Subject: Mapping drone for our field crews

Hello,

We map farmland, quarries and building sites from the air. We fly our aircraft ourselves and mend them in our own workshop, so every broken part comes out of our budget. We need a survey quadcopter, 100 a year, at no more than 6,000 euros each without battery and camera.

It must carry 3 kg of camera and gimbal, up to 250 mm high, with full thrust at least 1.8 times the loaded weight. Our cameras mount on a 1/4-20 screw or on four M3 screws on a 70 mm square, and take 12 V. The aircraft must use the packs we own: 22.8 V, 25 Ah, 205 x 90 x 64 mm, 2.8 kg, with a 150 A plug. Without a camera we want 45 minutes of hover at about 600 W, and a mass of 6.4 kg with the pack.

One person unpacks it from a van and makes it ready without tools. No packed piece may exceed 700 x 650 x 500 mm. We start from farm tracks and flat roofs, so it may measure at most 1.85 m over the blade tips. A piece refitted at the wrong corner must never leave a rotor turning the wrong way.

Crews land on slopes of up to 15 degrees, and not always gently: allow for 3 g on one side with full load. Drizzle and dust are normal. The pilot must be able to tell the heading at 100 m, and position comes from satellites.

The pilot must be able to stop the rotors by radio even if the flight computer hangs. They must not be able to start while someone is handling the aircraft.

Please tell us what you would propose.

Regards,
Head of flight operations

---

**Thrust and power for 3 kg**

I expect about 7.3 kg with the pack, so 10.3 kg or 101 N loaded. At 1.8 times that, each rotor must give 45 N. Hover without a camera takes 18 N a rotor.

Large, slow propellers save power. Ideal hover power falls as diameter grows, so 22 inch propellers would take 18% more than 26 inch ones. The tip limit sets the other end. With motors 1,000 mm apart on the diagonal, neighbours stand 707 mm apart. Propellers of 660 mm (26 inches) leave 47 mm between discs, and 28 inch ones would overlap. With 30 inch propellers and the same gap, the aircraft would measure 1.91 m over the tips. At 26 inches it is 1.66 m.

The motor is a bought 87 mm outrunner, 150 rpm/V, driving directly. At 0.064 N m/A, 32 A give 2.0 N m, which I estimate as 51 N at 2,900 rpm. Loaded hover takes 1.0 N m of the rated 1.25. Two blades of the same shape would need about 3,350 rpm for 45 N. The motor's no-load speed is 3,420 rpm, where almost no torque is left, so each propeller has three blades. The motor's two 15 x 28 x 7 bearings carry the 51 N easily, as each can take about 500 N axially.

**Aluminium and formed plastic, at a price in mass**

Carbon laminate throughout would come nearest to 6.4 kg. Its shells need lay-up and curing by hand, which works against the price, and the workshop would have to buy special tubes after each crash. I choose 6061 tube and sheet, 7075 where loads concentrate, and formed plastic shells. This costs about 0.9 kg and five minutes of hover. The blades stay carbon and are bought in balanced sets.

**Arms that plug in**

Folding arms would keep their wires connected, but each would still carry a 660 mm propeller beside the body. Arms that come off pack flat, and a damaged one is swapped whole.

An arm is a 38 x 0.8 mm tube. At the outer root block, 138 mm from the centre, full thrust bends the stub tube with 51 N x 0.362 m = 18.5 N m. Over 852 mm³ that is 22 MPa, so stiffness matters more than strength. A 25 mm tube would be 3.6 times softer.

The spigot's pilot is stepped. It measures 38.6 mm at the mouth, so that the O-ring passes the key slots unsqueezed, and 38 mm behind, where the ring seals. A hand-tightened M44 x 1.5 collar pulls the flange home, and the power plug mates in the same push.

A key pin sets the motor upright. A second pin stands 120 degrees from it on anticlockwise arms and 150 on clockwise ones. An arm of the wrong hand stops 9 mm short, with its plug still apart.

**A core with a hole for the battery**

The pack lies across the hub and lifts out through the top, so the core cannot be a solid plate. Two decks stand 44 mm apart on eight milled root blocks. The upper deck, which thrust compresses, is 1.5 mm thick and the lower one 1.2 mm. The dome rises through the blades' plane. Their tips sweep to 170 mm from the centre, so at 149 mm radius it clears them by at least 21 mm.

The flight controller sits in front of the pack, the radios behind it, and the power board below the lower deck. The satellite receiver stands on a non-metallic shelf under an ASA dome that lets its signals through. An aluminium ring keeps the dome's rim round between two finger latches, and four cones steer it into place.

**The camera on soft balls**

The payload plate stands on four damper balls of 2 N/mm. With 3 kg it bounces at 8 Hz, well below the rotors' 34 Hz in loaded hover. A through-bolt in each ball holds a washer that catches the plate if the ball tears. The plate's tips pass 3.8 mm from the leg tubes, or 1.8 mm after the balls' 2 mm of side play.

**Legs for a landing on one skid**

Two hoops carry two skids 580 mm apart and 546 mm long. At 3 g on one skid, set down evenly, each hoop end takes 10.3 x 9.81 x 3 / 2 = 152 N, 201 mm outside its clamp. That is 30.6 N m on a 12 x 1 mm tube of 88 mm³, or about 350 MPa. 6061-T6 would yield at about 275, so the hoops are 7075-T6, which holds to about 480. Rubber sleeves let them flex in their clamps.

**Processes for 100 a year**

Injection tools for shells of this size would add hundreds of euros to each aircraft. Shells and dome are thermoformed instead, which asks for draft (3 degrees on the hub) and a hub split at the height of the arms' axes. Decks, dome ring and service cover are laser-cut. Couplings are turned. Pods, latches and carriers are printed in PA12, since their undercuts would need complex moulds. Thread locker can crack PC-ABS, so the M3 and M4 screws through the shells go in dry with a nylon patch.

**Wiring and stopping**

Full thrust draws 4 x 32 = 128 A, within the pack's 150 A plug. A power pair and a signal pair run inside each arm to a 40 A speed controller under the motor. Each power pair starts at a 40 A fuse on the power board, which carries 32 A at 80% of its rating. A short of 200 A would heat the 2.1 mm² silicone lead from 60 to 200 °C in about 2 s, and the fuse opens within 1 s. Whether it breaks the pack's full short-circuit current is to be tested.

The stop circuit works without the processor. Four gates in the throttle lines open only while a latch is set and the transmitter's stop switch is on, which a switched output of the radio receiver reports. The latch is clear when the pack is plugged in. A press on the nose button sets it, if the switch is off, and the gates stay shut for 20 s more while the crew walks away. The latch clears when the pilot turns the switch off, at a second press, or 60 s after a press if no start follows. It also clears 2 s after the throttle pulses end, which the flight controller sends only to run the rotors. The next start then needs a new press. The transmitter's stop switch stays off while anyone handles the aircraft, even to press the button, which cannot be reached safely between running rotors.

**Assembly and repair**

The sockets and blocks are bonded to their stub tubes, and the blocks are screwed between the decks. Then come the shells, boards, payload mount and legs. Arms are built aside and plugged in. Boards and radios come out through the hatch or the 120 mm opening in the floor, and for the core both shells unscrew. Arms, pods and sets of blades can each be replaced alone. The landing gear unclamps as one frame, because its tees are bonded to hoops and skids, so a single bent hoop means breaking those bonds.

**Check against the brief**

- Payload of 3 kg at 1.8 times the weight: to be tested. The estimate is 204 N against 101 N, or 2.0.
- Hover of 45 minutes at 600 W: missed, at about 40 minutes on 700 W. With 3 kg, expect about 24 minutes.
- Mass of 6.4 kg: missed, at 7.3 kg before cables and stronger landing gear, which also shorten the hover. Once both are weighed in, the buyer must say whether mass and hover will do, or carbon is worth its price.
- Size over the tips: met, 1.66 m of 1.85 m.
- Packed size: met. The body is about 607 x 550 x 443 mm, within 700 x 650 x 500. An arm with its propeller on also fits, at about 500 x 575 x 72 mm with one blade turned over the tube.
- Camera height of 250 mm: met at rest. The lowest hanger screws stand 277 mm above the ground. How much of the difference a 3 g landing takes up is to be tested.
- Camera mounts, 12 V supply and pack: met for the 1/4-20 screw and the pack's size, which passes the upper deck's 220 x 100 mm bay. The M3 square stands at 45 degrees to the flight direction, so a gimbal built to sit square needs an adapter, a miss until the payload plate is widened to take a second square of holes. The 12 V outlet gives 1.5 A. The buyer must say whether that is enough, and whether the packs' plug is an AS150U.
- No tools: met, if the propellers stay on their arms and a camera on M3 screws stays on the hub.
- Wrong corner: met for whole arms, missed for the pieces on them and for the sockets. A stub tube screwed in at the wrong corner takes an arm of the wrong hand, so the root blocks' screw spacing must differ by hand. A yellow front arm still fits the black corner diagonally opposite, so crews must watch the colours until each corner has its own code angle. Nothing keys a propeller to its motor, so the workshop must check its hand when it is screwed on. Blades, propeller hubs and motors must each fit only where the rotor turns their way. How a stock motor can carry such keys, on its base and on its bell, has to be worked out. Speed controllers are all set alike, so that the phase order in the motor's plug sets the direction.
- Heading at 100 m: to be tested, by the yellow front arms.
- Position from satellites: to be tested, also for the compass near leads that carry up to 128 A.
- Slope of 15 degrees: the aircraft stands to about 36 degrees, with its centre of gravity taken 370 mm up. Landing there is to be tested.
- Landing at 3 g: the hoops hold by calculation if the skid touches along its whole length. If a skid's free end touches first, 185 mm beyond its hoop, it levers (185 + 176) / 176 = 2.05 times the full load onto that hoop. The stress rises to about 1,400 MPa and the hoop bends, so this case is missed. The hoops, and the skids out to their free ends, must be made strong enough for it, and the payload plate must still clear the hoops. Tees and clamps are to be tested.
- Drizzle and dust: to be tested. Coupling and dome are sealed and the pods drain, but the motors are open.
- Stopping: provided in the circuit, to be tested, also with dips in the 5 V supply, which must not clear the latch in flight. The rotors cannot start before the button is pressed, nor for 20 s after. From then until 60 s after the press, the circuit cannot tell whether someone has come back. There the need is missed, and it depends on the crew leaving the transmitter's switch off. A sensor for people nearby must block the start, or the buyer must say whether the switch will do. The receiver holds its output if the link is lost, so that the aircraft can fly home.
- Price: not costed. Quotes must show whether it keeps to 6,000 euros. Aluminium, formed shells and stock motors and speed controllers serve it.

Two weak spots remain. The leads from the pack to the power board have no fuse beyond the pack's own protection, and need a main fuse. The core's twisting mode, estimated at 21 Hz, lies below hover speed, so the rotors run through it as they start. How hard that shakes the core must be measured, and damping added if need be, since stiffer decks would bring the mode nearer to hover speed.

The model below doesn't yet have the stronger landing gear, the keys on blades, propeller hubs and motors, the root blocks for each hand, the code angles for each corner, the wider payload plate with its second square of holes, the main fuse, a sensor for people nearby, or the two phase wires that must change places in the plugs of the clockwise motors. Release waits for them, for the tests and quotes still to be done, and for the buyer's answers, first of all on mass and hover.

design.py (build123d, millimetres) builds the pieces and their assembly, and ends with product, the parts list, where each made piece names the folder of its shop programs. Its other words: bodies: what moves as one, the first standing still; joins: how the copies of a body hold; joints: a tree, each at 0 in the pose drawn; after: joints that move first; holds_by: the pair that keeps a setting, or hand, or load; cables: drawn only; order: each copy with the way it comes from, and how far; show: about six seconds of the product at work; comes_out: pulls right out; limbs: a latch, tab or flap that bends as part of its piece; carries: the load of its use; yearly: how many are made in a year; spec: the ratings, loads, sizes and flows of such a product; turn: leaves its place by turning; drives: what moves each axis; tools: tool points with their payload; balances: it walks, flies, swims or balances. Part 1 of 3:

FILE: design.py
"""Survey quadcopter: a round hub under a lift-off dome, four plug-in arms, four three-blade rotors, two hoops on skids."""

import functools
import math

from build123d import *


# Layout. Heights in hub and arms count from the arms' axes, lengths along an arm from the hub's centre.
ARM_Z = 351
MOTOR_AT = 500
ARM_TURNS = (225, 135, 45, 315)  # near left, far left, far right, near right
BLADE_TURNS = (19, 89, 93, 114)
GLUE = 0.1  # bond line

# Hub shells and dome
HUB_R, HUB_CORNER, HUB_SHOULDER, HUB_DRAFT = 159, 29, 42, 3
FLOOR_Z, RIM_Z, RIM_EDGE, WAIST = -49.2, 30.5, 3, 7
SHELL, SEAM = 1, 0.3  # wall, and the gap between the halves, which screw to the core
HATCH_R, SHELL_POST_L = 133, 6
SERVICE_W, SERVICE_CORNER, SERVICE_LAP, SERVICE_COVER_T = 120, 20, 16, 1  # the opening under the power board, and its cover
NECK_ROOT, NECK_ROOT_D, NECK_FLAT, NECK_END, NECK_D, NECK_BLEND = 130, 55, 234, 252, 46, 11
SHELL_TURN = 45  # the shells are drawn with their necks along x and y
DOME_R, DOME_Z, DOME_H, DOME_SKIRT, DOME_EDGE = 149, 32.5, 59, 2.5, 4
DOME_WALL, GASKET_T, GASKET_R, GASKET_W = 1, 3, 143.5, 4
RING_R, RING_T, RING_LUG, RING_PLAY = 138, 0.8, 11, 0.2  # the ring that keeps the dome's rim round, and the bond line round each printed cone
STRIP_T, STRIP_H, STRIP_ARC, STRIP_R = 1, 12, 56, 157.6  # lap strips behind the seam
DOME_LIFT, GUIDE_AT, GUIDE_TURN, GUIDE_D, GUIDE_PLAY, GUIDE_TIP, GUIDE_T = 120, 134.5, 16, 13.4, 0.3, 24.3, 1.5  # four cones steer the dome into notches of the hatch
FITTING_T, FITTING_ARC, FITTING_PITCH = 3.5, 7.4, 3.8  # pads of latches and keepers: thickness, degrees wide, degrees between screws
KEEPER_W = 17
LATCH_RISE, BUTTON_RISE, DOME_RISE = 10, 17, 53  # slope of the screws' and the button's axes
LATCH_ROOT, LATCH_T, LATCH_W, LATCH_OPEN, KEEPER_X, KEEPER_Z, CATCH = (157.4, 17), 1.8, 12, 8, 152, 41, 2  # the hook and its catch
UNDERCUT = 18  # at this angle a pull on the dome runs through the latch's root
GUARD_X, GUARD_FOOT, GUARD_TOP, GUARD_T = 159, 15.6, 42, 2  # stops the latch at 12 degrees
BUTTON_D = 8

# Arms and pods
TUBE_D = 38
TUBE_WALL = 0.8
TUBE_BORE = TUBE_D - 2 * TUBE_WALL
JOINT_AT, FLANGE_T = 266, 3  # the coupling's mating face
TUBE_FROM, TUBE_TO = JOINT_AT + FLANGE_T, 452
COLLAR_D, COLLAR_L, COLLAR_LIP = 49, 18, 2.5
POD_R, POD_TOP, POD_BOTTOM, POD_SHOULDER, POD_CORNER, POD_MOUTH = 51, 22, -22, 5, 16, 45
POD_WALL = 1.2
POD_NECK = ((-74, 40.4, 40.4), (-65, 41.6, 40.8), (-56, 46, 41.4), (-47, 55, 42), (-38, 68, 42.4))  # place, width, height
MOTOR_Z, MOTOR_D, MOTOR_H = 4, 87, 29

# Arm coupling, M44 x 1.5 6H/6g with a stepped H7/f7 pilot
THREAD_D, THREAD_PITCH, THREAD_L, RELIEF_D, RELIEF_L = 44, 1.5, 11, 41.6, 3
THREAD_PLAY = 0.1  # off the pitch diameter of each thread, which leaves room for the anodising
PILOT_D, PILOT_PLAY, PILOT_L, WIRE_BORE, FLANGE_D = 38, 0.05, 19, 33.6, 42
MOUTH_D, MOUTH_L, STEP_ROOM = 38.6, 10.5, 0.5  # the slotted mouth is wider than the O-ring, which is first squeezed on the cone behind the slots
SOCKET_D, SOCKET_WEB, SOCKET_LAP, SPIGOT_NOSE, SPIGOT_TAIL = NECK_D - 2 * SHELL, 4, 20, 16.5, 24
SOCKET_BAND, SOCKET_WAIST, SOCKET_GROOVE = 18, 40.4, (-24.5, -15.5)  # the shells' necks lie on the band, either side of its groove
SEAL_AT, SEAL_W, SEAL_ROOT = -13.5, 1.5, 36.4
KEY_D, KEY_L, KEY_AT, KEY_SLOT, KEY_PRESS = 3, 6, -7.5, 3.1, 0.03  # the key is in its slot before the plug meets its socket
KEY_TOP, KEY_DEPTH, CODE_L = 20.8, 10, 4
CODE_TURNS = (120, 150)  # from the key to the code pin, on anticlockwise and clockwise arms: an arm enters only a socket of its own hand
DOWEL_L, DOWEL_HOLE, SOCKET_DOWEL_AT, TUBE_DOWEL_AT = 8, 3.05, -28, 12  # a dowel in each bonded joint sets the motor upright
CARRIER_FLANGE, CARRIER_L, CARRIER_SKIRT, CARRIER_WALL, CARRIER_FLOAT = 1, 9, 14, 1.2, 0.5
LEAD_IN = 0.5

# Motor seat, speed controller and pod cover
SEAT_FROM, SEAT_FLANGE, SEAT_WALL, SEAT_TO, SEAT_BORE, SEAT_T = -70, TUBE_TO - MOTOR_AT, 1.5, 24, 34.2, 4
SEAT_WINDOW, SEAT_WINDOW_Z = (24, 12), -6.2  # passes the arm lead's XT60
SEAT_EYE, NECK_SCREW_AT, NECK_SCREW_Z = 20, -56, -20.5
SEAT_STEP, SEAT_STEP_BORE = -60, 30.2  # a thicker wall for the neck screw's thread
MOTOR_HOLES = 36  # four M4 on this circle
ESC_L, ESC_W, ESC_H, ESC_HOLES, ESC_PAD, ESC_GAP, ESC_WASHER_D = 46, 26, 10, 39, 1, 0.8, 9
ESC_INLET, PHASE_W, PHASE_H, PHASE_L, PHASE_NOSE, PHASE_Z = 8, 20, 8, 8, 6, 4.5
COVER_D, COVER_SCREWS, LUG_D, LUG_H = 68, 60, 6.4, 7

# Inside the motor: 36 slots, 42 magnets, two bearings 6902
STATOR_D, STATOR_BORE, STATOR_Z, STATOR_H, SLOTS, POLES, AIR_GAP = 81, 60, 9.5, 10, 36, 42, 0.3
BEARING_BORE, BEARING_D, BEARING_W, BEARING_ZS = 15, 28, 7, (2.5, 16.5)
PROP_HOLES, PROP_BOSS = 23, 10  # four M3 on this circle round a centring boss

# Core of the hub
DECK_R, DECK_FLATS, DECK_T = 146, (252, 268), 1.2
UPPER_R, UPPER_T, BAY_L, BAY_W, BAY_CORNER, BUTTON_NOTCH = 149, 1.5, 230, 100, 12, (14, 11)
BLOCK_AT, BLOCK_T, BLOCK_W, BLOCK_H, BLOCK_SCREWS, BLOCK_TAP = (104, 138), 6, 46, 44, 39, 7.5
STUB_FROM, STUB_TO = BLOCK_AT[0] - BLOCK_T / 2, JOINT_AT - PILOT_L - SOCKET_WEB
DECK_TOP = -BLOCK_H / 2
DECK_UNDER = DECK_TOP - DECK_T
POST_L = DECK_UNDER - FLOOR_Z - SHELL
GROMMET_AT, GROMMET_HOLE, SMALL_GROMMET_HOLE = 83, 25, 16  # the grommets pass the plugs of their leads: XT60 in the large ones, JST GH and SMA in the small
BATTERY_L, BATTERY_W, BATTERY_H, STRAP_X, STRAP_W, STRAP_T = 205, 90, 64, 56, 20, 1.2
TRAY_L, TRAY_T, TRAY_LIFT, TRAY_SCREWS, PAD_T, PAD_L, PAD_X = 242, 1.5, 5, (230, 50), 1.5, 30, 85
STOP_T, STOP_W, STOP_FOOT, STOP_H, STOP_X, STOP_PAD = 1.5, 60, 17, 13, 104, 2
STOP_FLARE, STOP_FLARE_R, STOP_FLARE_L = 30, 3, 13  # the stops open wider than the bay, and steer the pack in
TRAY_TOP = DECK_TOP + TRAY_LIFT + TRAY_T
POWER_FLAT, POWER_HOLES, POWER_POST, BOARD_T = 45, 45, 10, 1.6
SUPPLY_WAYS, MOTOR_WAYS, PORT_WAYS, CONTROL_WAYS, BUTTON_WAYS = 8, 7, 6, 5, 4  # on one board, only sockets with like pins take the same plug
POWER_GH = ((-8, 45, 90, SUPPLY_WAYS), (8, 45, 90, MOTOR_WAYS), (45, 9, 0, PORT_WAYS))  # on the board: mouth x, y, heading and ways of the supply, motor and payload sockets
POWER_LUGS, LUG_SIZE, LUG_AXIS, LUG_PITCH, LUG_HOLE = ((-11, -37), (11, -37)), (12, 12, 11), 6.4, 3, 1.6
FUSE_SIZE, FUSE_AT = (10, 3, 3), 20  # one for each arm's lead, on the board behind its outlet
FLIGHT_Y, FLIGHT_W, FLIGHT_HOLES, CASE_W, CASE_WALL, CASE_H, LID_H = -80, 48, 40, 52, 1.4, 4, 7.4
FLIGHT_GH = ((-8, -24, 270, SUPPLY_WAYS), (8, -24, 270, MOTOR_WAYS), (-24, 8, 180, CONTROL_WAYS),  # supply, motors, control
             (24, 8, 0, PORT_WAYS), (-24, -8, 180, BUTTON_WAYS), (24, -8, 0, PORT_WAYS))  # telemetry, button, satellite
FLIGHT_LAMP = (0, 19)
GH_PITCH, GH_ENDS, GH_WALL, GH_L, GH_H, GH_OUT, GH_INSET = 1.25, 2.5, 1, 4.2, 4.3, 4, 0.8  # JST GH
PLUG_GRIP = 0.05
XT60_W, XT60_H, XT60_L, XT60_NOSE, XT60_PITCH, XT60_PLAY, XT60_LEAD_IN = 16, 10, 16, 7, 7.2, 0.1, 0.8  # XT60 pins, in a housing with two signal pins more
OUTLET_PINS = ((8.4, XT60_PITCH, 2.7), (14, 2.54, 1), (3, 13, 1.8))  # power pins, signal pins and pegs: place behind the mating face, pitch, hole
MAIN_W, MAIN_H, MAIN_Y, MAIN_SCREWS, MAIN_PITCH, MAIN_PIN, MAIN_L, MAIN_PLUG = 31, 13, 105, 40, 16, 7, 16, 18  # Amass AS150U
RADIO_X, RADIO_Y, RADIO_W, RADIO_L, AERIAL_X, AERIAL_Y = 28, 75, 24, 36, 39, 108
SHELF_POSTS, SHELF_POST_L, GNSS_Y, GNSS_D, GNSS_H = ((-58, -66), (58, -66), (0, -125)), 10, -84, 50, 14
LOOM_X, LOOM_Y, PAYLOAD_SOCKET = 11, -119, (100, -9)
DAMPER, DAMPER_D, DAMPER_PLATE = 10, 8, 2
PAYLOAD_SQUARE, GIMBAL_SQUARE, PAYLOAD_T, PAYLOAD_ARM = 95, 70, 2, 22  # four M4 hangers, on which the plate sways clear of the hoops, and four M3 for the gimbal
HANGER_L, HANGER_D, HANGER_WASHER, BUFFER, BUFFER_D, BUFFER_HOLE = 20, 7, (16, 1), 10, 18, 13
WHEEL_D, WHEEL_T, CAMERA_THREAD, CAMERA_REACH = 56, 4, 6.35, 4.5  # 1/4-20 camera screw to ISO 1222

# Propellers, 26 x 11 inches. Rows: radius, leading edge, trailing edge, pitch angle, thickness, edge land, camber
BLADE_ROWS = ((36, 16, -16, 0, 5, 5, 0), (41, 17, -20, 4, 4.9, 3.4, 0.3), (48, 18, -27, 11, 4.7, 1.8, 0.9), (58, 20, -30, 17, 4.4, 1.1, 1.6),
              (75, 21, -31, 20, 4.1, 0.9, 2.2), (100, 22, -30, 19, 3.7, 0.9, 2.4), (135, 22, -27, 17, 3.2, 0.9, 2.3), (175, 21, -23, 14, 2.7, 0.9, 2),
              (215, 19, -19, 12, 2.3, 0.9, 1.7), (255, 16, -16, 10, 1.9, 0.9, 1.3), (288, 13, -13, 9, 1.6, 0.9, 1), (310, 10, -11, 8, 1.4, 0.9, 0.7),
              (323, 6, -9, 8, 1.2, 0.9, 0.4), (330, 1, -6, 8, 1, 0.9, 0.1))
BLADE_STEPS = (0, 0.04, 0.14, 0.3, 0.5, 0.75, 1)  # along the chord
TANG_FROM, TANG_TO, TANG_W, TANG_T, TANG_CORNER = 17, 36, 32, 5, 4
BLADE_HOLES, BUSH_D = ((27, 9), (27, -9)), 6  # the screws clamp metal bushes, which carry the blade's pull
PROP_HUB_T, PROP_PLATE_T, PROP_WEB, PROP_LOBE_W, PROP_EYE_AT, PROP_EYE = 4, 1.5, 12, 28, 24, 9

# Landing gear
LEG_D, LEG_WALL = 12, 1
LEG_R, LEG_TOP, LEG_FLAT, LEG_FOOT, LEG_Y = 260, 292, 60, 15, 88
SKID_D, SKID_WALL, SKID_L, SKID_Z = 14, 0.8, 546, 9
SKID_X = LEG_FLAT / 2 + LEG_R
CLAMP_LEAN, CLAMP_L, CLAMP_W, CLAMP_CORNER, CLAMP_GAP, CLAMP_SCREWS, CAP_T = 13, 14, 32, 4, 2, 24, 10
SADDLE_BORE, SADDLE_SEAT, SADDLE_TAP, SADDLE_BOSS = 8, 12, 10, 9
SLEEVE_D, CLAMP_BORE = 17, 16  # rubber round the hoop lets it flex in its clamps
CLAMP_X = LEG_FLAT / 2 + LEG_R * math.sin(math.radians(CLAMP_LEAN))
CLAMP_Z = LEG_TOP - LEG_R * (1 - math.cos(math.radians(CLAMP_LEAN)))
SADDLE_TOP = ARM_Z + FLOOR_Z - CLAMP_Z
TEE_D, TEE_L, TEE_NECK, TEE_ROOT, TEE_H, TEE_SCREW_Z, SKID_CAP_D, SKID_CAP_L = 17.6, 36, 16.8, 32, 30, 16, 2 * SKID_Z, 12

# Clearance holes
M25_HOLE, M3_HOLE, M4_HOLE = 2.8, 3.4, 4.5
STUD_HOLE, CLINCH_HOLE = 4, 4.2  # for self-clinching M4 studs and M3 nuts, into whose grooves the sheet flows


# ---------------------------------------------------------------- shared shapes

UP = (Align.CENTER, Align.CENTER, Align.MIN)
DOWN = (Align.CENTER, Align.CENTER, Align.MAX)


def polar(r, angle):
    return r * math.cos(math.radians(angle)), r * math.sin(math.radians(angle))


def corners(w, h, x=0, y=0):
    return [(x + i * w / 2, y + j * h / 2) for i in (-1, 1) for j in (-1, 1)]


def half_section(points, plane=Plane.XZ):
    """The closed outline through points, to revolve or extrude."""
    with BuildSketch(plane) as section:
        with BuildLine():
            Polyline(*points, close=True)
        make_face()
    return section.sketch


SHOULDER_CENTRE = (HUB_R - WAIST * math.tan(math.radians(HUB_DRAFT)) - polar(HUB_SHOULDER, HUB_DRAFT)[0], WAIST - polar(HUB_SHOULDER, HUB_DRAFT)[1])
DOME_SPHERE = (DOME_R ** 2 + (DOME_H - DOME_SKIRT) ** 2) / (2 * (DOME_H - DOME_SKIRT))
DOME_CENTRE = (0, DOME_Z + DOME_H - DOME_SPHERE)
SHOULDER, CROWN = (SHOULDER_CENTRE, HUB_SHOULDER), (DOME_CENTRE, DOME_SPHERE)


def on_arc(skin, rise, lift=0):
    """Radius and height of the point that lies lift over the shoulder or the dome, where its normal rises by that angle."""
    (r, z), radius = skin
    return r + polar(radius + lift, rise)[0], z + polar(radius + lift, rise)[1]


def on_skin(skin, rise, turn):
    """That point as a place, with z along the normal."""
    r, z = on_arc(skin, rise)
    return Rot(0, 0, turn) * Pos(r, 0, z) * Rot(0, 90 - rise, 0)


def screw_pair(skin, rise, turn):
    return [on_skin(skin, rise, turn + k * FITTING_PITCH / 2) for k in (-1, 1)]


def ring_of(r, turns):
    return [polar(r, turn) for turn in turns]


HUB_FITTINGS = screw_pair(SHOULDER, LATCH_RISE, 0) + screw_pair(SHOULDER, LATCH_RISE, 180)
DOME_FITTINGS = screw_pair(CROWN, DOME_RISE, 0) + screw_pair(CROWN, DOME_RISE, 180)
BUTTON_PLACE = on_skin(SHOULDER, BUTTON_RISE, 270)
SQUARE = (0, 90, 180, 270)
LEG_POSTS = corners(2 * CLAMP_X, 2 * LEG_Y)
PAYLOAD_POSTS = ring_of(PAYLOAD_SQUARE / math.sqrt(2), SQUARE)
POWER_POSTS = ring_of(POWER_HOLES / math.sqrt(2), SQUARE)
FLIGHT_POSTS = corners(FLIGHT_HOLES, FLIGHT_HOLES, 0, FLIGHT_Y)
AERIALS = [(-AERIAL_X, AERIAL_Y), (AERIAL_X, AERIAL_Y)]
SMALL_GROMMETS = AERIALS + [(-LOOM_X, LOOM_Y), (LOOM_X, LOOM_Y)]
MAIN_HOLES = [(k * MAIN_SCREWS / 2, MAIN_Y) for k in (-1, 1)]
INNER_HOLES, OUTER_HOLES = ([tuple(Vector(at, k * BLOCK_SCREWS / 2).rotate(Axis.Z, turn))[:2] for turn in ARM_TURNS for k in (-1, 1)] for at in BLOCK_AT)
ROOT_HOLES = [hole for k in range(0, 8, 2) for hole in INNER_HOLES[k:k + 2] + OUTER_HOLES[k:k + 2]]
GUIDES = ring_of(GUIDE_AT, (-GUIDE_TURN, GUIDE_TURN, 180 - GUIDE_TURN, 180 + GUIDE_TURN))
NECK_SCREWS = ring_of(JOINT_AT + SOCKET_DOWEL_AT, ARM_TURNS)  # one above and one below, through each neck into its socket
FLOOR_HOLES = {SADDLE_BOSS + 0.5: LEG_POSTS, M4_HOLE: PAYLOAD_POSTS, 6.5: AERIALS, 12.2: [PAYLOAD_SOCKET]}


@functools.cache
def hub_body(side, wall):
    """The hub above (1) or below (-1) its seam, wall inside the skin, with four blended necks along x and y."""
    lean = math.tan(math.radians(HUB_DRAFT))
    r, past = HUB_R - wall, -side * 45
    with BuildPart() as hub:
        with BuildSketch(Plane.XZ) as section:
            with BuildLine():
                if side > 0:
                    flank = Line((r + 45 * lean, past), (r - WAIST * lean, WAIST))
                    rim = SHOULDER_CENTRE[0] + math.sqrt((HUB_SHOULDER - wall) ** 2 - (RIM_Z - wall - SHOULDER_CENTRE[1]) ** 2)
                    shoulder = TangentArc(flank @ 1, (rim, RIM_Z - wall), tangent=flank % 1)
                    Polyline(shoulder @ 1, (0, RIM_Z - wall), (0, past), flank @ 0)
                else:
                    Polyline((0, past), (r + 45 * lean, past), (r + (FLOOR_Z + wall) * lean, FLOOR_Z + wall), (0, FLOOR_Z + wall), close=True)
            make_face()
            fillet(section.vertices().group_by(Axis.Y)[-1 if side > 0 else 0].sort_by(Axis.X)[-1], (RIM_EDGE if side > 0 else HUB_CORNER) - wall)
        revolve()
        drum = hub.part.rotate(Axis.Z, 45)
        add(drum, mode=Mode.REPLACE)
        end = NECK_END + 4 * wall
        neck = half_section([(NECK_ROOT, 0), (NECK_ROOT, -side * (NECK_ROOT_D / 2 - wall)), (NECK_FLAT, -side * (NECK_D / 2 - wall)), (end, -side * (NECK_D / 2 - wall)), (end + 2 * wall, 0)])
        necks = [revolve(neck.rotate(Axis.Z, turn), Axis((0, 0, 0), (*polar(1, turn), 0))) for turn in (0, 90, 180, 270)]
        fillet(new_edges(drum, *necks, combined=hub.part), NECK_BLEND + wall)
        split(bisect_by=Plane.XY.offset(side * SEAM / 2), keep=Keep.TOP if side > 0 else Keep.BOTTOM)
    return hub.part


def dome_body(wall, past=0):
    """The dome with its turned-down edge, wall inside the skin; the edge runs on by past."""
    radius, lean = DOME_SPHERE - wall, math.tan(math.radians(2 * HUB_DRAFT))
    edge = DOME_R - DOME_SKIRT * lean - wall
    with BuildPart() as cap:
        with BuildSketch(Plane.YZ) as section:
            with BuildLine():
                crown = RadiusArc((edge, DOME_CENTRE[1] + math.sqrt(radius ** 2 - edge ** 2)), (0, DOME_CENTRE[1] + radius), -radius)
                Polyline(crown @ 1, (0, DOME_Z - past), (DOME_R - wall + past * lean, DOME_Z - past), crown @ 0)
            make_face()
            fillet(section.vertices().sort_by(Axis.X)[-2], DOME_EDGE - wall)
        revolve()
    return cap.part


def blade_line(row, face, hand):
    """Points from the leading to the trailing edge on a blade's back (1), mean line (0) or face (-1)."""
    r, lead, trail, pitch, thick, land, camber = row
    points = []
    for s in BLADE_STEPS:
        y = lead + (trail - lead) * s
        swell = 2.6 * math.sqrt(s) * (1 - s)
        points.append((r, hand * y, y * math.tan(math.radians(pitch)) + 4 * camber * s * (1 - s) + face * (land + (thick - land) * swell) / 2))
    return points


def blade_section(row, hand):
    back, face = blade_line(row, 1, hand), blade_line(row, -1, hand)
    skins = [Edge.make_spline([Vector(p) for p in line], parameters=list(BLADE_STEPS)) for line in (back, face)]
    return Face(Wire([skins[0], Edge.make_line(back[-1], face[-1]), skins[1], Edge.make_line(face[0], back[0])]))


def blade(hand):
    with BuildPart() as piece:
        loft([blade_section(row, hand) for row in BLADE_ROWS])
        with BuildSketch() as tang:
            with Locations(((TANG_FROM + TANG_TO) / 2, 0)):
                Rectangle(TANG_TO - TANG_FROM, TANG_W)
            fillet(tang.vertices().group_by(Axis.X)[0], TANG_CORNER)
            with Locations(*BLADE_HOLES):
                Circle((BUSH_D + 0.05) / 2, mode=Mode.SUBTRACT)
        extrude(amount=TANG_T / 2, both=True)
    return piece.part


def leg_path():
    """The hoop's centre line, over a floor at z = 0."""
    knee = LEG_TOP - LEG_R
    with BuildLine(Plane.XZ) as path:
        Line((-SKID_X, knee - LEG_FOOT), (-SKID_X, knee))
        RadiusArc((-SKID_X, knee), (-LEG_FLAT / 2, LEG_TOP), LEG_R)
        Line((-LEG_FLAT / 2, LEG_TOP), (LEG_FLAT / 2, LEG_TOP))
        RadiusArc((LEG_FLAT / 2, LEG_TOP), (SKID_X, knee), LEG_R)
        Line((SKID_X, knee), (SKID_X, knee - LEG_FOOT))
    return path.wire()


def pod_section(wall):
    with BuildSketch(Plane.XZ) as section:
        with Locations((0, POD_BOTTOM + wall)):
            Rectangle(POD_R - wall, POD_TOP - POD_BOTTOM - 2 * wall, align=(Align.MIN, Align.MIN))
        fillet(section.vertices().group_by(Axis.Y)[0].sort_by(Axis.X)[-1], POD_CORNER - wall)
        fillet(section.vertices().group_by(Axis.Y)[-1].sort_by(Axis.X)[-1], POD_SHOULDER - wall)
    return section.sketch


def turned(points):
    """The half section of a sleeve along z, through (diameter, z) points."""
    return half_section([(d / 2, z) for d, z in points])


def ring(outside, bore, height, z=0):
    with BuildPart() as piece:
        with BuildSketch(Plane.XY.offset(z)):
            Circle(outside / 2)
            Circle(bore / 2, mode=Mode.SUBTRACT)
        extrude(amount=height)
    return piece.part


def plate(outline, holes, thickness):
    """A flat piece with holes by diameter."""
    with BuildPart() as piece:
        extrude(outline, thickness)
        for d, places in holes.items():
            with Locations(*places):
                Hole(d / 2)
    return piece.part


def side_hole(d, z, turn, reach=TUBE_D):
    """A hole from a round piece's axis outward, turned from +y."""
    with BuildPart() as hole:
        with BuildSketch(Plane((0, 0, z), z_dir=(*polar(1, 90 + turn), 0))):
            Circle(d / 2)
        extrude(amount=reach)
    return hole.part


def pad_section(skin, low, high, lifts=(0.02, FITTING_T), arc=FITTING_ARC):
    """The section of a fitting's pad on the shoulder or dome, at the pad's first edge."""
    with BuildSketch(Plane.XZ.rotated((0, 0, -arc / 2))) as section:
        with BuildLine():
            arcs = [CenterArc(skin[0], skin[1] + lift, low, high - low) for lift in lifts]
            Line(arcs[0] @ 0, arcs[1] @ 0)
            Line(arcs[0] @ 1, arcs[1] @ 1)
        make_face()
    return section.sketch


def keyed(w, h, plane):
    """The outline of an XT plug: two corners are cut, so that it enters one way only."""
    c = h * 0.3
    return half_section([(-w / 2, -h / 2), (w / 2 - c, -h / 2), (w / 2, c - h / 2), (w / 2, h / 2 - c), (w / 2 - c, h / 2), (-w / 2, h / 2)], plane)


def gh_width(ways):
    """Across a JST GH plug; its socket is a wall wider on each side."""
    return (ways - 1) * GH_PITCH + GH_ENDS


# ---------------------------------------------------------------- hub shells and dome

LOWER_HOLES = [Rot(0, 0, -SHELL_TURN) * Pos(x, y, -NECK_D / 2) * Rot(180, 0, 0) for x, y in NECK_SCREWS]


def make_lower_shell():
    with BuildPart() as shell:
        add(hub_body(-1, 0))
        add(hub_body(-1, SHELL), mode=Mode.SUBTRACT)
        with BuildSketch(Plane.XY.offset(FLOOR_Z).rotated((0, 0, -SHELL_TURN))):
            RectangleRounded(SERVICE_W, SERVICE_W, SERVICE_CORNER)
            for d, places in FLOOR_HOLES.items():
                with Locations(*places):
                    Circle(d / 2)
        extrude(amount=2 * SHELL, both=True, mode=Mode.SUBTRACT)
        with Locations(*LOWER_HOLES):
            Cylinder(M3_HOLE / 2, 4 * SHELL, mode=Mode.SUBTRACT)
    return shell.part


def make_service_cover():
    with BuildSketch() as outline:
        RectangleRounded(SERVICE_W + 2 * SERVICE_LAP, SERVICE_W + 2 * SERVICE_LAP, SERVICE_CORNER + SERVICE_LAP)
        with PolarLocations(22, 8):
            Circle(5 / 2, mode=Mode.SUBTRACT)  # vents and drain
    return plate(outline.sketch, {M4_HOLE: PAYLOAD_POSTS}, SERVICE_COVER_T)


UPPER_HOLES = [(Rot(0, 0, -SHELL_TURN) * place, d) for place, d in [
    *((place, M25_HOLE) for place in HUB_FITTINGS), (BUTTON_PLACE, BUTTON_D + 0.2),
    *((Pos(x, y, z), M3_HOLE) for holes, z in ((OUTER_HOLES, RIM_Z), (NECK_SCREWS, NECK_D / 2)) for x, y in holes)]]


def hatch_outline():
    with BuildSketch() as outline:
        Circle(HATCH_R)
        with Locations(*[Vector(guide).rotate(Axis.Z, -SHELL_TURN) for guide in GUIDES]):
            Circle(GUIDE_D / 2 + GUIDE_PLAY)
    return outline.sketch


def make_upper_shell():
    with BuildPart() as shell:
        add(hub_body(1, 0))
        add(hub_body(1, SHELL), mode=Mode.SUBTRACT)
        with BuildSketch(Plane.XY.offset(RIM_Z)):
            add(hatch_outline())
        extrude(amount=2 * SHELL, both=True, mode=Mode.SUBTRACT)
        for place, d in UPPER_HOLES:
            with Locations(place):
                Cylinder(d / 2, 4 * SHELL, mode=Mode.SUBTRACT)
    return shell.part


def make_seam_strip():
    with BuildPart() as strip:
        with BuildSketch(Plane.XZ):
            with Locations((STRIP_R - STRIP_T / 2, 0)):
                Rectangle(STRIP_T, STRIP_H)
        revolve(revolution_arc=STRIP_ARC)
    return strip.part


def make_dome():
    with BuildPart() as dome:
        add(dome_body(0))
        add(dome_body(DOME_WALL, 1), mode=Mode.SUBTRACT)
        split(bisect_by=Plane.XY.offset(DOME_Z + RING_T + GLUE))
        with Locations(*DOME_FITTINGS):
            Cylinder(M25_HOLE / 2, 4 * DOME_WALL, mode=Mode.SUBTRACT)
    return dome.part


def make_dome_ring():
    with BuildSketch() as outline:
        Circle(DOME_R)
        Circle(RING_R, mode=Mode.SUBTRACT)
        with Locations(*GUIDES):
            Circle(RING_LUG)
        fillet(outline.vertices().filter_by(lambda v: abs(math.hypot(v.X, v.Y) - RING_R) < 0.01 and abs(v.Y) > 1), 5)
    return plate(outline.sketch, {GUIDE_D + 2 * RING_PLAY: GUIDES}, RING_T)


def make_dome_gasket():
    return ring(2 * (GASKET_R + GASKET_W), 2 * GASKET_R, GASKET_T)


def make_dome_guide():
    inside, waist = -DOME_WALL - 0.02, RIM_Z - SHELL
    cone = [(0, GUIDE_TIP), (GUIDE_D - 2 * (waist - GUIDE_TIP), GUIDE_TIP), (GUIDE_D, waist), (GUIDE_D, DOME_Z + DOME_H), (0, DOME_Z + DOME_H)]
    with BuildPart(mode=Mode.PRIVATE) as pin:
        revolve(turned(cone))
    with BuildPart() as guide:  # backs a keeper, under the same two screws
        revolve(pad_section(CROWN, 50.8, 55.6, (inside + 1, inside - GUIDE_T), 2 * GUIDE_TURN), revolution_arc=2 * GUIDE_TURN)
        with Locations(*GUIDES[:2]):
            add(pin.part)
        with Locations((0, 0, DOME_CENTRE[1])):
            Sphere(DOME_SPHERE + inside, rotation=(0, 0, 180), mode=Mode.INTERSECT)
        with Locations(*[(x, y, waist) for x, y in GUIDES[:2]]):
            Cylinder(GUIDE_D / 2 - GUIDE_T, DOME_H, align=UP, mode=Mode.SUBTRACT)
        with Locations(*DOME_FITTINGS[:2]):
            Cylinder(M25_HOLE / 2, 3 * FITTING_T, mode=Mode.SUBTRACT)
    return guide.part


def catch_face(depth):
    """A point of the undercut face on which latch and keeper meet."""
    return KEEPER_X - depth, KEEPER_Z - depth * math.tan(math.radians(UNDERCUT))


def make_latch():
    x, z = LATCH_ROOT
    back = KEEPER_X + 0.3
    with BuildPart() as latch:
        revolve(pad_section(SHOULDER, LATCH_RISE - 6, 18), revolution_arc=FITTING_ARC)
        arm = [(x, z), catch_face(KEEPER_X - back), catch_face(CATCH), (KEEPER_X - CATCH, KEEPER_Z + 0.8),  # hook
               (back + 2.5, KEEPER_Z + 7), (back + 4.2, KEEPER_Z + 6), (back + LATCH_T, KEEPER_Z + 1), (x + LATCH_T, z)]  # lead-in and finger tab
        extrude(half_section(arm), LATCH_W / 2, both=True)
        guard = [(GUARD_X + 0.8, GUARD_FOOT), (GUARD_X + 2 * GUARD_T, GUARD_FOOT), (GUARD_X + GUARD_T, GUARD_TOP), (GUARD_X, GUARD_TOP)]
        extrude(half_section(guard), LATCH_W / 2, both=True)
        with Locations(*HUB_FITTINGS[:2]):
            Cylinder(M25_HOLE / 2, 3 * FITTING_T, mode=Mode.SUBTRACT)
    return latch.part


def make_keeper():
    with BuildPart() as keeper:
        revolve(pad_section(CROWN, 49.2, DOME_RISE + 1.2), revolution_arc=FITTING_ARC)
        nose = [on_arc(CROWN, 49.3, 0.5), (KEEPER_X - 2, KEEPER_Z - 4), (KEEPER_X, KEEPER_Z - 1), catch_face(0), catch_face(2 * CATCH), on_arc(CROWN, 50.5, 1.5)]
        extrude(half_section(nose), KEEPER_W / 2, both=True)
        with Locations(*DOME_FITTINGS[:2]):
            Cylinder(M25_HOLE / 2, 3 * FITTING_T, mode=Mode.SUBTRACT)
    return keeper.part



def lower_deck_outline():
    with BuildSketch() as outline:
        Circle(DECK_R)
        Rectangle(*DECK_FLATS, mode=Mode.INTERSECT)
        Circle(23, mode=Mode.SUBTRACT)
        with GridLocations(186, 0, 2, 1):
            RectangleRounded(28, 64, 8, mode=Mode.SUBTRACT)
        with GridLocations(98, 0, 2, 1):
            RectangleRounded(18, 66, 8, mode=Mode.SUBTRACT)
        with GridLocations(0, 92, 1, 2):
            SlotOverall(56, 14, mode=Mode.SUBTRACT)
        with Locations((0, FLIGHT_Y - 12)):
            RectangleRounded(24, 24, 8, mode=Mode.SUBTRACT)
        with Locations(*corners(208, 108), (-44, -110), (44, -110)):
            Circle(11, mode=Mode.SUBTRACT)
        with Locations(*ring_of(GROMMET_AT, ARM_TURNS)):
            Circle(GROMMET_HOLE / 2, mode=Mode.SUBTRACT)
        with Locations((0, MAIN_Y)):
            SlotOverall(MAIN_W - 1, MAIN_H, mode=Mode.SUBTRACT)
    return outline.sketch


LOWER_DECK_HOLES = {M3_HOLE: ROOT_HOLES + POWER_POSTS + FLIGHT_POSTS + corners(*TRAY_SCREWS) + MAIN_HOLES, STUD_HOLE: LEG_POSTS + PAYLOAD_POSTS, SMALL_GROMMET_HOLE: SMALL_GROMMETS}


def make_lower_deck():
    return plate(lower_deck_outline(), LOWER_DECK_HOLES, DECK_T)


def upper_deck_outline():
    with BuildSketch() as bays:
        Rectangle(BAY_L - 10, BAY_W)
        Rectangle(BAY_W, BAY_L)
        fillet(bays.vertices(), BAY_CORNER)
    with BuildSketch() as outline:
        Circle(UPPER_R)
        add(bays.sketch, mode=Mode.SUBTRACT)
        with Locations((0, -UPPER_R)):
            SlotOverall(2 * BUTTON_NOTCH[1], BUTTON_NOTCH[0], rotation=90, mode=Mode.SUBTRACT)  # passes the button as the shell goes on
        with Locations(*ring_of(sum(BLOCK_AT) / 2, ARM_TURNS)):
            Circle(13, mode=Mode.SUBTRACT)
    return outline.sketch


UPPER_DECK_HOLES = {M3_HOLE: ROOT_HOLES + list(SHELF_POSTS)}


def make_upper_deck():
    return plate(upper_deck_outline(), UPPER_DECK_HOLES, UPPER_T)


def make_root_block():
    with BuildPart() as block:
        with BuildSketch():
            Rectangle(BLOCK_W, BLOCK_H)
            Circle(TUBE_D / 2 + GLUE, mode=Mode.SUBTRACT)
        extrude(amount=BLOCK_T / 2, both=True)
        chamfer(block.edges().filter_by(GeomType.CIRCLE), LEAD_IN)
        with Locations(*[Location((x, y), (90, 0, 0)) for x, y in corners(BLOCK_SCREWS, BLOCK_H)]):
            Cylinder(3 / 2, 2 * BLOCK_TAP, mode=Mode.SUBTRACT)
            Cylinder(2.5 / 2, 2 * (BLOCK_TAP + 1), mode=Mode.SUBTRACT)
        add(side_hole(KEY_D - KEY_PRESS, 0, -90), mode=Mode.SUBTRACT)
    return block.part


STUB_HOLES = [*((DOWEL_HOLE, at - STUB_FROM, 0) for at in (*BLOCK_AT, JOINT_AT + SOCKET_DOWEL_AT)), *((M3_HOLE, JOINT_AT + SOCKET_DOWEL_AT - STUB_FROM, turn) for turn in (-90, 90))]


def make_stub_tube():
    with BuildPart() as tube:
        add(ring(TUBE_D, TUBE_BORE, STUB_TO - STUB_FROM))
        for hole in STUB_HOLES:
            add(side_hole(*hole), mode=Mode.SUBTRACT)
    return tube.part


def tray_outline():
    with BuildSketch() as outline:
        RectangleRounded(TRAY_L, BATTERY_W, 10)
        RectangleRounded(130, BATTERY_W - 26, 10, mode=Mode.SUBTRACT)
    return outline.sketch


TRAY_HOLES = {M3_HOLE: corners(*TRAY_SCREWS)}


def make_battery_tray():
    return plate(tray_outline(), TRAY_HOLES, TRAY_T)


def make_battery_pad():
    with BuildPart() as pad:
        with BuildSketch():
            RectangleRounded(PAD_L, BATTERY_W - 10, 4)
        extrude(amount=PAD_T)
    return pad.part


STOP_HOLES = [(TRAY_SCREWS[0] / 2 - STOP_X, k * TRAY_SCREWS[1] / 2) for k in (-1, 1)]


def flared(inner, thickness, foot):
    """The section of a strip that rises from foot and bends outward, on the radius inner, at the top of a battery stop."""
    with BuildSketch(Plane.XZ) as section:
        with BuildLine():
            ends = []
            for radius in (inner, inner + thickness):
                bend = CenterArc((STOP_T + STOP_FLARE_R, STOP_H), radius, 180, -STOP_FLARE)
                ends.append((Line(bend @ 0, ((bend @ 0).X, foot)) @ 1, PolarLine(bend @ 1, STOP_FLARE_L, 90 - STOP_FLARE) @ 1))
            for a, b in zip(*ends):
                Line(a, b)
        make_face()
    return section.sketch


def make_battery_stop():
    with BuildPart() as stop:
        extrude(flared(STOP_FLARE_R, STOP_T, 0), STOP_W / 2, both=True)
        Box(STOP_FOOT, STOP_W, STOP_T, align=(Align.MIN, Align.CENTER, Align.MIN))
        for corner, radius in ((STOP_T, STOP_T), (0, 2 * STOP_T)):
            fillet(stop.edges().filter_by(Axis.Y).sort_by_distance((corner, 0, corner))[0], radius)
        with Locations(*STOP_HOLES):
            Hole(M3_HOLE / 2)
    return stop.part


STOP_PAD_FOOT = 2 * STOP_T + 1


def make_stop_pad():
    with BuildPart() as pad:
        extrude(flared(STOP_FLARE_R + STOP_T, STOP_PAD, STOP_PAD_FOOT), STOP_W / 2, both=True)
    return pad.part


def shelf_outline():
    with BuildSketch() as outline:
        with Locations((0, GNSS_Y)):
            Circle(GNSS_D / 2 + 1)
        for post in SHELF_POSTS:
            SlotCenterPoint((post[0] / 2, (post[1] + GNSS_Y) / 2), post, 11)
        fillet(outline.vertices().filter_by(lambda v: abs(math.hypot(v.X, v.Y - GNSS_Y) - GNSS_D / 2 - 1) < 0.01 and abs(v.Y - GNSS_Y) > 0.01), 5)
    return outline.sketch


SHELF_HOLES = {M3_HOLE: SHELF_POSTS}


def make_antenna_shelf():
    return plate(shelf_outline(), SHELF_HOLES, TRAY_T)


def payload_outline():
    with BuildSketch() as outline:
        for turn in (45, 135):
            SlotCenterToCenter(PAYLOAD_SQUARE * math.sqrt(2), PAYLOAD_ARM, rotation=turn)
        fillet(outline.vertices().filter_by(lambda v: math.hypot(v.X, v.Y) < PAYLOAD_ARM), 10)  # the camera screw's wheel stands out of the four waists
    return outline.sketch


GIMBAL_HOLES = corners(GIMBAL_SQUARE, GIMBAL_SQUARE)
PAYLOAD_HOLES = {BUFFER_HOLE: corners(PAYLOAD_SQUARE, PAYLOAD_SQUARE), CLINCH_HOLE: GIMBAL_HOLES, 6.6: [(0, 0)]}  # buffers, gimbal nuts, 1/4-20 camera screw


def make_payload_plate():
    return plate(payload_outline(), PAYLOAD_HOLES, PAYLOAD_T)


def power_outline():
    with BuildSketch() as outline:
        RegularPolygon(POWER_FLAT, 8, major_radius=False, rotation=22.5)
        fillet(outline.vertices(), 8)
    return outline.sketch


def outlet_pins(turn):
    """Place and hole of each pin of the outlet that points that way."""
    return [(tuple(Vector(POWER_FLAT - back, k * pitch / 2).rotate(Axis.Z, turn))[:2], hole) for back, pitch, hole in OUTLET_PINS for k in (-1, 1)]


def lug_pins(x, y):
    return [(x + (i - 1.5) * LUG_PITCH, y + (j - 1.5) * LUG_PITCH) for i in range(4) for j in range(4)]


def make_power_board():
    holes = {3.2: POWER_POSTS, LUG_HOLE: [pin for lug in POWER_LUGS for pin in lug_pins(*lug)]}
    for turn in ARM_TURNS:
        for place, hole in outlet_pins(turn):
            holes.setdefault(hole, []).append(place)
    return plate(power_outline(), holes, BOARD_T)


def flight_outline():
    with BuildSketch() as outline:
        RectangleRounded(FLIGHT_W, FLIGHT_W, 4)
    return outline.sketch


def make_flight_board():
    return plate(flight_outline(), {3.2: corners(FLIGHT_HOLES, FLIGHT_HOLES)}, BOARD_T)


def case_half(height, boss):
    """A tray on z = 0 with four bosses that clamp the flight board."""
    with BuildPart() as half:
        with BuildSketch():
            RectangleRounded(CASE_W, CASE_W, 6)
        extrude(amount=height)
        chamfer(half.edges().group_by(Axis.Z)[0], LEAD_IN)
        with BuildSketch(Plane.XY.offset(CASE_WALL)):
            RectangleRounded(CASE_W - 2 * CASE_WALL, CASE_W - 2 * CASE_WALL, 6 - CASE_WALL)
        extrude(amount=height, mode=Mode.SUBTRACT)
        with GridLocations(FLIGHT_HOLES, FLIGHT_HOLES, 2, 2):
            Cylinder(3.2, boss, align=UP)
            Hole(M3_HOLE / 2)
    return half.part


def make_flight_case():
    return case_half(CASE_H + BOARD_T, CASE_H)


def make_flight_lid():
    with BuildPart() as lid:  # drawn open side up
        add(case_half(LID_H, LID_H))
        for x, y, turn, ways in FLIGHT_GH:
            with Locations(Location((x, -y, LID_H), (0, 0, turn))):
                Box(6, gh_width(ways) + 2 * GH_WALL + 1, 2 * GH_H + 1, mode=Mode.SUBTRACT)
        with Locations((FLIGHT_LAMP[0], -FLIGHT_LAMP[1])):
            Hole(1.5)  # the status lamp's window and the barometer's vent
    return lid.part


# ---------------------------------------------------------------- arms; turned pieces lie along z, with the coupling's face at z = 0

SOCKET_L = PILOT_L + SOCKET_WEB + SOCKET_LAP
SOCKET_OUTSIDE = [(THREAD_D - 2, 0), (THREAD_D, -1), (THREAD_D, -THREAD_L), (RELIEF_D, -THREAD_L), (RELIEF_D, -THREAD_L - RELIEF_L), (SOCKET_D, -THREAD_L - RELIEF_L),
                  (SOCKET_D, -THREAD_L - RELIEF_L - SOCKET_BAND), (SOCKET_WAIST, -THREAD_L - RELIEF_L - SOCKET_BAND - 2), (SOCKET_WAIST, -SOCKET_L)]
SOCKET_PILOT = [(MOUTH_D + 2 * LEAD_IN, 0), (MOUTH_D, -1), (MOUTH_D, -MOUTH_L), (PILOT_D, -MOUTH_L - 1), (PILOT_D, -PILOT_L), (WIRE_BORE, -PILOT_L)]
SOCKET_SLEEVE = [(TUBE_D + 2 * GLUE + 0.6, -SOCKET_L), (TUBE_D + 2 * GLUE, LEAD_IN - SOCKET_L), (TUBE_D + 2 * GLUE, SOCKET_LAP - SOCKET_L), (WIRE_BORE, SOCKET_LAP - SOCKET_L)]


def arm_socket(code):
    with BuildPart() as socket:
        revolve(turned(SOCKET_OUTSIDE + SOCKET_SLEEVE + SOCKET_PILOT[::-1]))
        add(ring(SOCKET_D + 1, SOCKET_WAIST, SOCKET_GROOVE[1] - SOCKET_GROOVE[0], SOCKET_GROOVE[0]), mode=Mode.SUBTRACT)
        with Locations(Rot(0, 0, 0), Rot(0, 0, code)):
            Box(KEY_SLOT, THREAD_D, KEY_DEPTH, align=(Align.CENTER, Align.MIN, Align.MAX), mode=Mode.SUBTRACT)
        for d, turn in ((KEY_D - KEY_PRESS, 0), (3, -90), (3, 90)):  # the dowel, and the shells' screws
            add(side_hole(d, SOCKET_DOWEL_AT, turn), mode=Mode.SUBTRACT)
    return socket.part


def make_arm_socket():
    return arm_socket(CODE_TURNS[0])


def make_arm_socket_clockwise():
    return arm_socket(CODE_TURNS[1])


SPIGOT_D, TAIL_D, SPIGOT_END = PILOT_D - PILOT_PLAY, TUBE_BORE - 2 * GLUE, FLANGE_T + SPIGOT_TAIL
STEP_D, STEP_L = MOUTH_D - PILOT_PLAY, MOUTH_L - STEP_ROOM
SPIGOT_PILOT = [(SPIGOT_D - 2 * LEAD_IN, -SPIGOT_NOSE), (SPIGOT_D, 1 - SPIGOT_NOSE), (SPIGOT_D, -STEP_L - 1), (STEP_D, -STEP_L), (STEP_D, 0), (FLANGE_D, 0)]


def arm_spigot(code):
    with BuildPart() as spigot:
        revolve(turned([(WIRE_BORE, -SPIGOT_NOSE), *SPIGOT_PILOT, (FLANGE_D, FLANGE_T - LEAD_IN), (FLANGE_D - 0.6, FLANGE_T),
                        (TAIL_D, FLANGE_T), (TAIL_D, SPIGOT_END - 1), (TAIL_D - 0.6, SPIGOT_END), (WIRE_BORE, SPIGOT_END)]))
        add(ring(FLANGE_D, SEAL_ROOT, SEAL_W, SEAL_AT - SEAL_W / 2), mode=Mode.SUBTRACT)
        for turn in (0, code):
            add(side_hole(KEY_D - KEY_PRESS, KEY_AT, turn), mode=Mode.SUBTRACT)
        add(side_hole(DOWEL_HOLE, FLANGE_T + TUBE_DOWEL_AT, -90), mode=Mode.SUBTRACT)
    return spigot.part


def make_arm_spigot():
    return arm_spigot(CODE_TURNS[0])


def make_arm_spigot_clockwise():
    return arm_spigot(CODE_TURNS[1])


COLLAR_END = FLANGE_T + COLLAR_LIP
COLLAR_MOUTH, COLLAR_BORE, COLLAR_RELIEF = COLLAR_END - COLLAR_L, TUBE_D + 0.5, THREAD_D + 0.4


def make_collar():
    with BuildPart() as collar:  # knurled outside
        revolve(turned([(THREAD_D, COLLAR_MOUTH), (COLLAR_D - 2, COLLAR_MOUTH), (COLLAR_D, COLLAR_MOUTH + 1), (COLLAR_D, COLLAR_END - 2), (COLLAR_D - 4, COLLAR_END), (COLLAR_BORE, COLLAR_END),
                        (COLLAR_BORE, FLANGE_T), (COLLAR_RELIEF, FLANGE_T), (COLLAR_RELIEF, FLANGE_T - RELIEF_L), (THREAD_D, FLANGE_T - RELIEF_L)]))
    return collar.part


CARRIER_PIN = KEY_AT + SPIGOT_NOSE + CARRIER_FLANGE


def carrier(play):
    """Holds half of the coupling's XT60. Its slot takes the key or the socket's dowel; the shells' screws enter its eyes."""
    d = WIRE_BORE - 2 * play
    with BuildPart() as piece:
        revolve(turned([(0, 0), (TUBE_BORE, 0), (TUBE_BORE, CARRIER_FLANGE), (d, CARRIER_FLANGE), (d, CARRIER_SKIRT - 0.6), (d - 0.6, CARRIER_SKIRT),
                        (d - 2 * CARRIER_WALL, CARRIER_SKIRT), (d - 2 * CARRIER_WALL, 2), (0, 2)]))
        extrude(keyed(XT60_W + 3.2, XT60_H + 3.2, Plane.XY), CARRIER_L)
        extrude(keyed(XT60_W + 2 * GLUE, XT60_H + 2 * GLUE, Plane.XY), CARRIER_L, mode=Mode.SUBTRACT)
        with BuildSketch(Plane.YZ.offset(d / 2)):
            with Locations((0, CARRIER_SKIRT)):
                SlotCenterToCenter(2 * (CARRIER_SKIRT - CARRIER_PIN + 1), KEY_D + 2 * play, rotation=90)
        extrude(amount=2 * CARRIER_WALL, both=True, mode=Mode.SUBTRACT)
        with Locations(*[Location((0, y, CARRIER_PIN), (90, 0, 0)) for y in (-d / 2, d / 2)]):
            Cylinder(3 / 2 + CARRIER_FLOAT, 4 * CARRIER_WALL, mode=Mode.SUBTRACT)
    return piece.part


def make_plug_carrier():
    return carrier(GLUE)


def make_outlet_carrier():
    return carrier(CARRIER_FLOAT)  # floats in the socket, so that the outlet finds the arm's plug


TUBE_HOLES = [(DOWEL_HOLE, TUBE_DOWEL_AT, 180), (3.2, MOTOR_AT + NECK_SCREW_AT - TUBE_FROM, 180)]


def make_arm_tube():
    with BuildPart() as tube:
        add(ring(TUBE_D, TUBE_BORE, TUBE_TO - TUBE_FROM))
        for hole in TUBE_HOLES:
            add(side_hole(*hole), mode=Mode.SUBTRACT)
    return tube.part


SEAT_HOLES = ring_of(MOTOR_HOLES / 2, ARM_TURNS)
ESC_SCREWS = [(-ESC_HOLES / 2, 0), (ESC_HOLES / 2, 0)]


def make_motor_seat():
    with BuildPart() as seat:  # along x, with the motor's axis at x = 0
        outline = [(0, SEAT_TO), (TUBE_D - 2, SEAT_TO), (TUBE_D, SEAT_TO - 1), (TUBE_D, SEAT_FLANGE), (TAIL_D, SEAT_FLANGE), (TAIL_D, SEAT_FROM + 1), (TAIL_D - 2 * LEAD_IN, SEAT_FROM),
                   (SEAT_BORE, SEAT_FROM), (SEAT_BORE, SEAT_STEP), (SEAT_STEP_BORE, SEAT_STEP), (SEAT_STEP_BORE, SEAT_FLANGE - SEAT_WALL), (0, SEAT_FLANGE - SEAT_WALL)]
        revolve(half_section([(x, d / 2) for d, x in outline], Plane.XY), Axis.X)
        for z, side in ((MOTOR_Z, Align.MIN), (MOTOR_Z - SEAT_T, Align.MAX)):
            with Locations((SEAT_FLANGE + SEAT_WALL, 0, z)):
                Box(100, 50, 30, align=(Align.MIN, Align.CENTER, side), mode=Mode.SUBTRACT)
        with BuildSketch(Plane.YZ.offset(SEAT_FLANGE)), Locations((0, SEAT_WINDOW_Z)):
            SlotOverall(*SEAT_WINDOW)
        extrude(amount=2 * SEAT_WALL, both=True, mode=Mode.SUBTRACT)
        with Locations(*[Location((x, y, MOTOR_Z - SEAT_T), (180, 0, 0)) for x, y in SEAT_HOLES]):
            CounterSinkHole(M4_HOLE / 2, 9 / 2, counter_sink_angle=90)
        Hole(SEAT_EYE / 2)
        with Locations(*ESC_SCREWS):
            Hole(3 / 2)
        with Locations((NECK_SCREW_AT, 0)):
            Cylinder(3 / 2, TUBE_D, align=DOWN, mode=Mode.SUBTRACT)
    return seat.part

def make_thermal_pad():
    with BuildSketch() as outline:
        RectangleRounded(ESC_L, ESC_W, 3)
        with GridLocations(ESC_HOLES + ESC_WASHER_D, 0, 2, 1):
            SlotCenterToCenter(ESC_WASHER_D, ESC_WASHER_D + 1, mode=Mode.SUBTRACT)
    return plate(outline.sketch, {}, ESC_PAD)


def make_pod():
    with BuildPart() as pod:
        for x, w, h in POD_NECK:
            with BuildSketch(Plane.YZ.offset(x)):
                Ellipse(w / 2, h / 2)
        loft()
        revolve(pod_section(0))
        revolve(pod_section(POD_WALL), mode=Mode.SUBTRACT)
        Cylinder(POD_MOUTH, POD_R, align=UP, mode=Mode.SUBTRACT)
        Cylinder(COVER_D / 2 + 0.25, POD_R, align=DOWN, mode=Mode.SUBTRACT)
        with BuildSketch(Plane.YZ):
            Circle(TUBE_D / 2 + 0.15)
        extrude(amount=-2 * POD_R, mode=Mode.SUBTRACT)
        with BuildPart(mode=Mode.PRIVATE) as lugs:
            with BuildSketch(Plane.XY.offset(POD_BOTTOM + POD_WALL)):
                with PolarLocations(COVER_SCREWS / 2 + 10, 3):
                    SlotCenterToCenter(20, LUG_D)
                with PolarLocations(COVER_SCREWS / 2, 3):
                    Circle(1.75 / 2, mode=Mode.SUBTRACT)
            extrude(amount=LUG_H)
            revolve(pod_section(POD_WALL / 2), mode=Mode.INTERSECT)
        add(lugs.part)
        with Locations((NECK_SCREW_AT, 0, NECK_SCREW_Z)):
            Cylinder(M3_HOLE / 2, 6, mode=Mode.SUBTRACT)
            Cylinder(3.3, 2, align=DOWN, mode=Mode.SUBTRACT)
    return pod.part


def make_pod_cover():
    with BuildPart() as cover:
        with BuildSketch():
            Circle(COVER_D / 2)
            with GridLocations(7, 0, 6, 1):
                SlotOverall(34, 3, rotation=90, mode=Mode.SUBTRACT)  # cooling air and drain
            with PolarLocations(COVER_SCREWS / 2, 3):
                Circle(2.5 / 2, mode=Mode.SUBTRACT)
        extrude(amount=POD_WALL)
        chamfer(cover.faces().sort_by(Axis.Z)[-1].outer_wire().edges(), 0.3)
    return cover.part


# ---------------------------------------------------------------- propellers

PROP_SCREWS = ring_of(PROP_HOLES / 2, ARM_TURNS)
BLADE_SCREWS = [tuple(Vector(hole).rotate(Axis.Z, turn))[:2] for turn in (0, 120, 240) for hole in BLADE_HOLES]
PROP_EYES = ring_of(PROP_EYE_AT, (0, 120, 240))


def prop_outline():
    with BuildSketch() as outline:
        with PolarLocations(TANG_TO / 2, 3):
            Rectangle(TANG_TO, PROP_LOBE_W)
        fillet(outline.vertices().filter_by(lambda v: math.hypot(v.X, v.Y) > TANG_TO), 5)
        fillet(outline.vertices().filter_by(lambda v: math.hypot(v.X, v.Y) < TANG_FROM), PROP_WEB)
    return outline.sketch


def make_propeller_hub():
    with BuildPart() as hub:
        add(plate(prop_outline(), {PROP_BOSS: [(0, 0)], 3.2: PROP_SCREWS, 3: BLADE_SCREWS, PROP_EYE: PROP_EYES}, PROP_HUB_T))
        chamfer(hub.edges().filter_by(GeomType.CIRCLE).sort_by_distance((0, 0, 0))[0], 0.3)
    return hub.part


def make_clamp_plate():
    return plate(prop_outline(), {6.5: PROP_SCREWS + [(0, 0)], M3_HOLE: BLADE_SCREWS, PROP_EYE: PROP_EYES}, PROP_PLATE_T)


def make_blade_anticlockwise():
    return blade(1)


def make_blade_clockwise():
    with BuildPart() as piece:
        add(blade(1))
        mirror(about=Plane.XZ, mode=Mode.REPLACE)
    return piece.part


# ---------------------------------------------------------------- landing gear

def make_hoop():
    with BuildPart() as hoop:
        with BuildSketch(Plane.XY.offset(LEG_TOP - LEG_R - LEG_FOOT)), Locations((-SKID_X, 0)):
            Circle(LEG_D / 2)
            Circle(LEG_D / 2 - LEG_WALL, mode=Mode.SUBTRACT)
        sweep(path=leg_path())
        with Locations(*[Location((x, 0, SKID_Z + TEE_SCREW_Z), (0, 90, 0)) for x in (-SKID_X, SKID_X)]):
            Cylinder(3.2 / 2, 2 * LEG_D, mode=Mode.SUBTRACT)
    return hoop.part


def make_skid():
    return ring(SKID_D, SKID_D - 2 * SKID_WALL, SKID_L, -SKID_L / 2)


def make_tee():
    with BuildPart() as tee:
        Cylinder(TEE_D / 2, TEE_L, rotation=(90, 0, 0))
        chamfer(tee.edges().filter_by(GeomType.CIRCLE), 0.6)
        for z, length in ((0, TEE_ROOT), (TEE_H, TEE_NECK + 1)):  # the neck widens along the skid, the way that a landing with drift bends it
            with BuildSketch(Plane.XY.offset(z)):
                Ellipse(length / 2, TEE_NECK / 2, rotation=90)
        loft()
        with Locations(Location((0, 0, TEE_SCREW_Z), (0, 90, 0))):
            Cylinder(3.6, TEE_D)
            Hole(3.2 / 2)
        floor = LEG_TOP - LEG_R - LEG_FOOT - SKID_Z
        revolve(turned([(0, floor), (LEG_D + 0.2, floor), (LEG_D + 0.2, TEE_H - 1), (LEG_D + 0.8, TEE_H), (0, TEE_H)]), mode=Mode.SUBTRACT)
        Cylinder(SKID_D / 2 + GLUE, TEE_L, rotation=(90, 0, 0), mode=Mode.SUBTRACT)
    return tee.part


CLAMP_HOLES = [(0, -CLAMP_SCREWS / 2), (0, CLAMP_SCREWS / 2)]


def hoop_groove():
    """The seat of the hoop's sleeve, along the bend, in a clamp at the origin."""
    centre = Vector(LEG_FLAT / 2 - CLAMP_X, 0, LEG_TOP - LEG_R - CLAMP_Z)
    with BuildPart() as groove:
        with BuildSketch(Plane.YZ.offset(centre.X)), Locations((0, centre.Z + LEG_R)):
            Circle(CLAMP_BORE / 2)
        revolve(axis=Axis(centre, (0, 1, 0)), revolution_arc=2 * CLAMP_LEAN)
    return groove.part


def make_leg_saddle():
    with BuildPart() as saddle:
        with BuildSketch(Plane.XY.offset(CLAMP_GAP)):
            RectangleRounded(CLAMP_L, CLAMP_W, CLAMP_CORNER)
            Circle(M4_HOLE / 2, mode=Mode.SUBTRACT)
            with Locations(*CLAMP_HOLES):
                Circle(2.5 / 2, mode=Mode.SUBTRACT)
        extrude(amount=SADDLE_TOP - CLAMP_GAP)
        add(ring(SADDLE_BOSS, M4_HOLE, SHELL, SADDLE_TOP))  # passes the floor, so that the screw clamps metal on metal
        Cylinder(SADDLE_BORE / 2, SADDLE_SEAT, rotation=(0, 0, 45), align=UP, mode=Mode.SUBTRACT)
        with Locations(*CLAMP_HOLES):
            Cylinder(3 / 2, CLAMP_GAP + SADDLE_TAP, align=UP, mode=Mode.SUBTRACT)
        add(hoop_groove(), mode=Mode.SUBTRACT)
    return saddle.part


def make_leg_cap():
    with BuildPart() as cap:
        with BuildSketch(Plane.XY.offset(-CLAMP_GAP)):
            RectangleRounded(CLAMP_L, CLAMP_W, CLAMP_CORNER)
            with Locations(*CLAMP_HOLES):
                Circle(M3_HOLE / 2, mode=Mode.SUBTRACT)
        extrude(amount=-CAP_T)
        add(hoop_groove(), mode=Mode.SUBTRACT)
    return cap.part
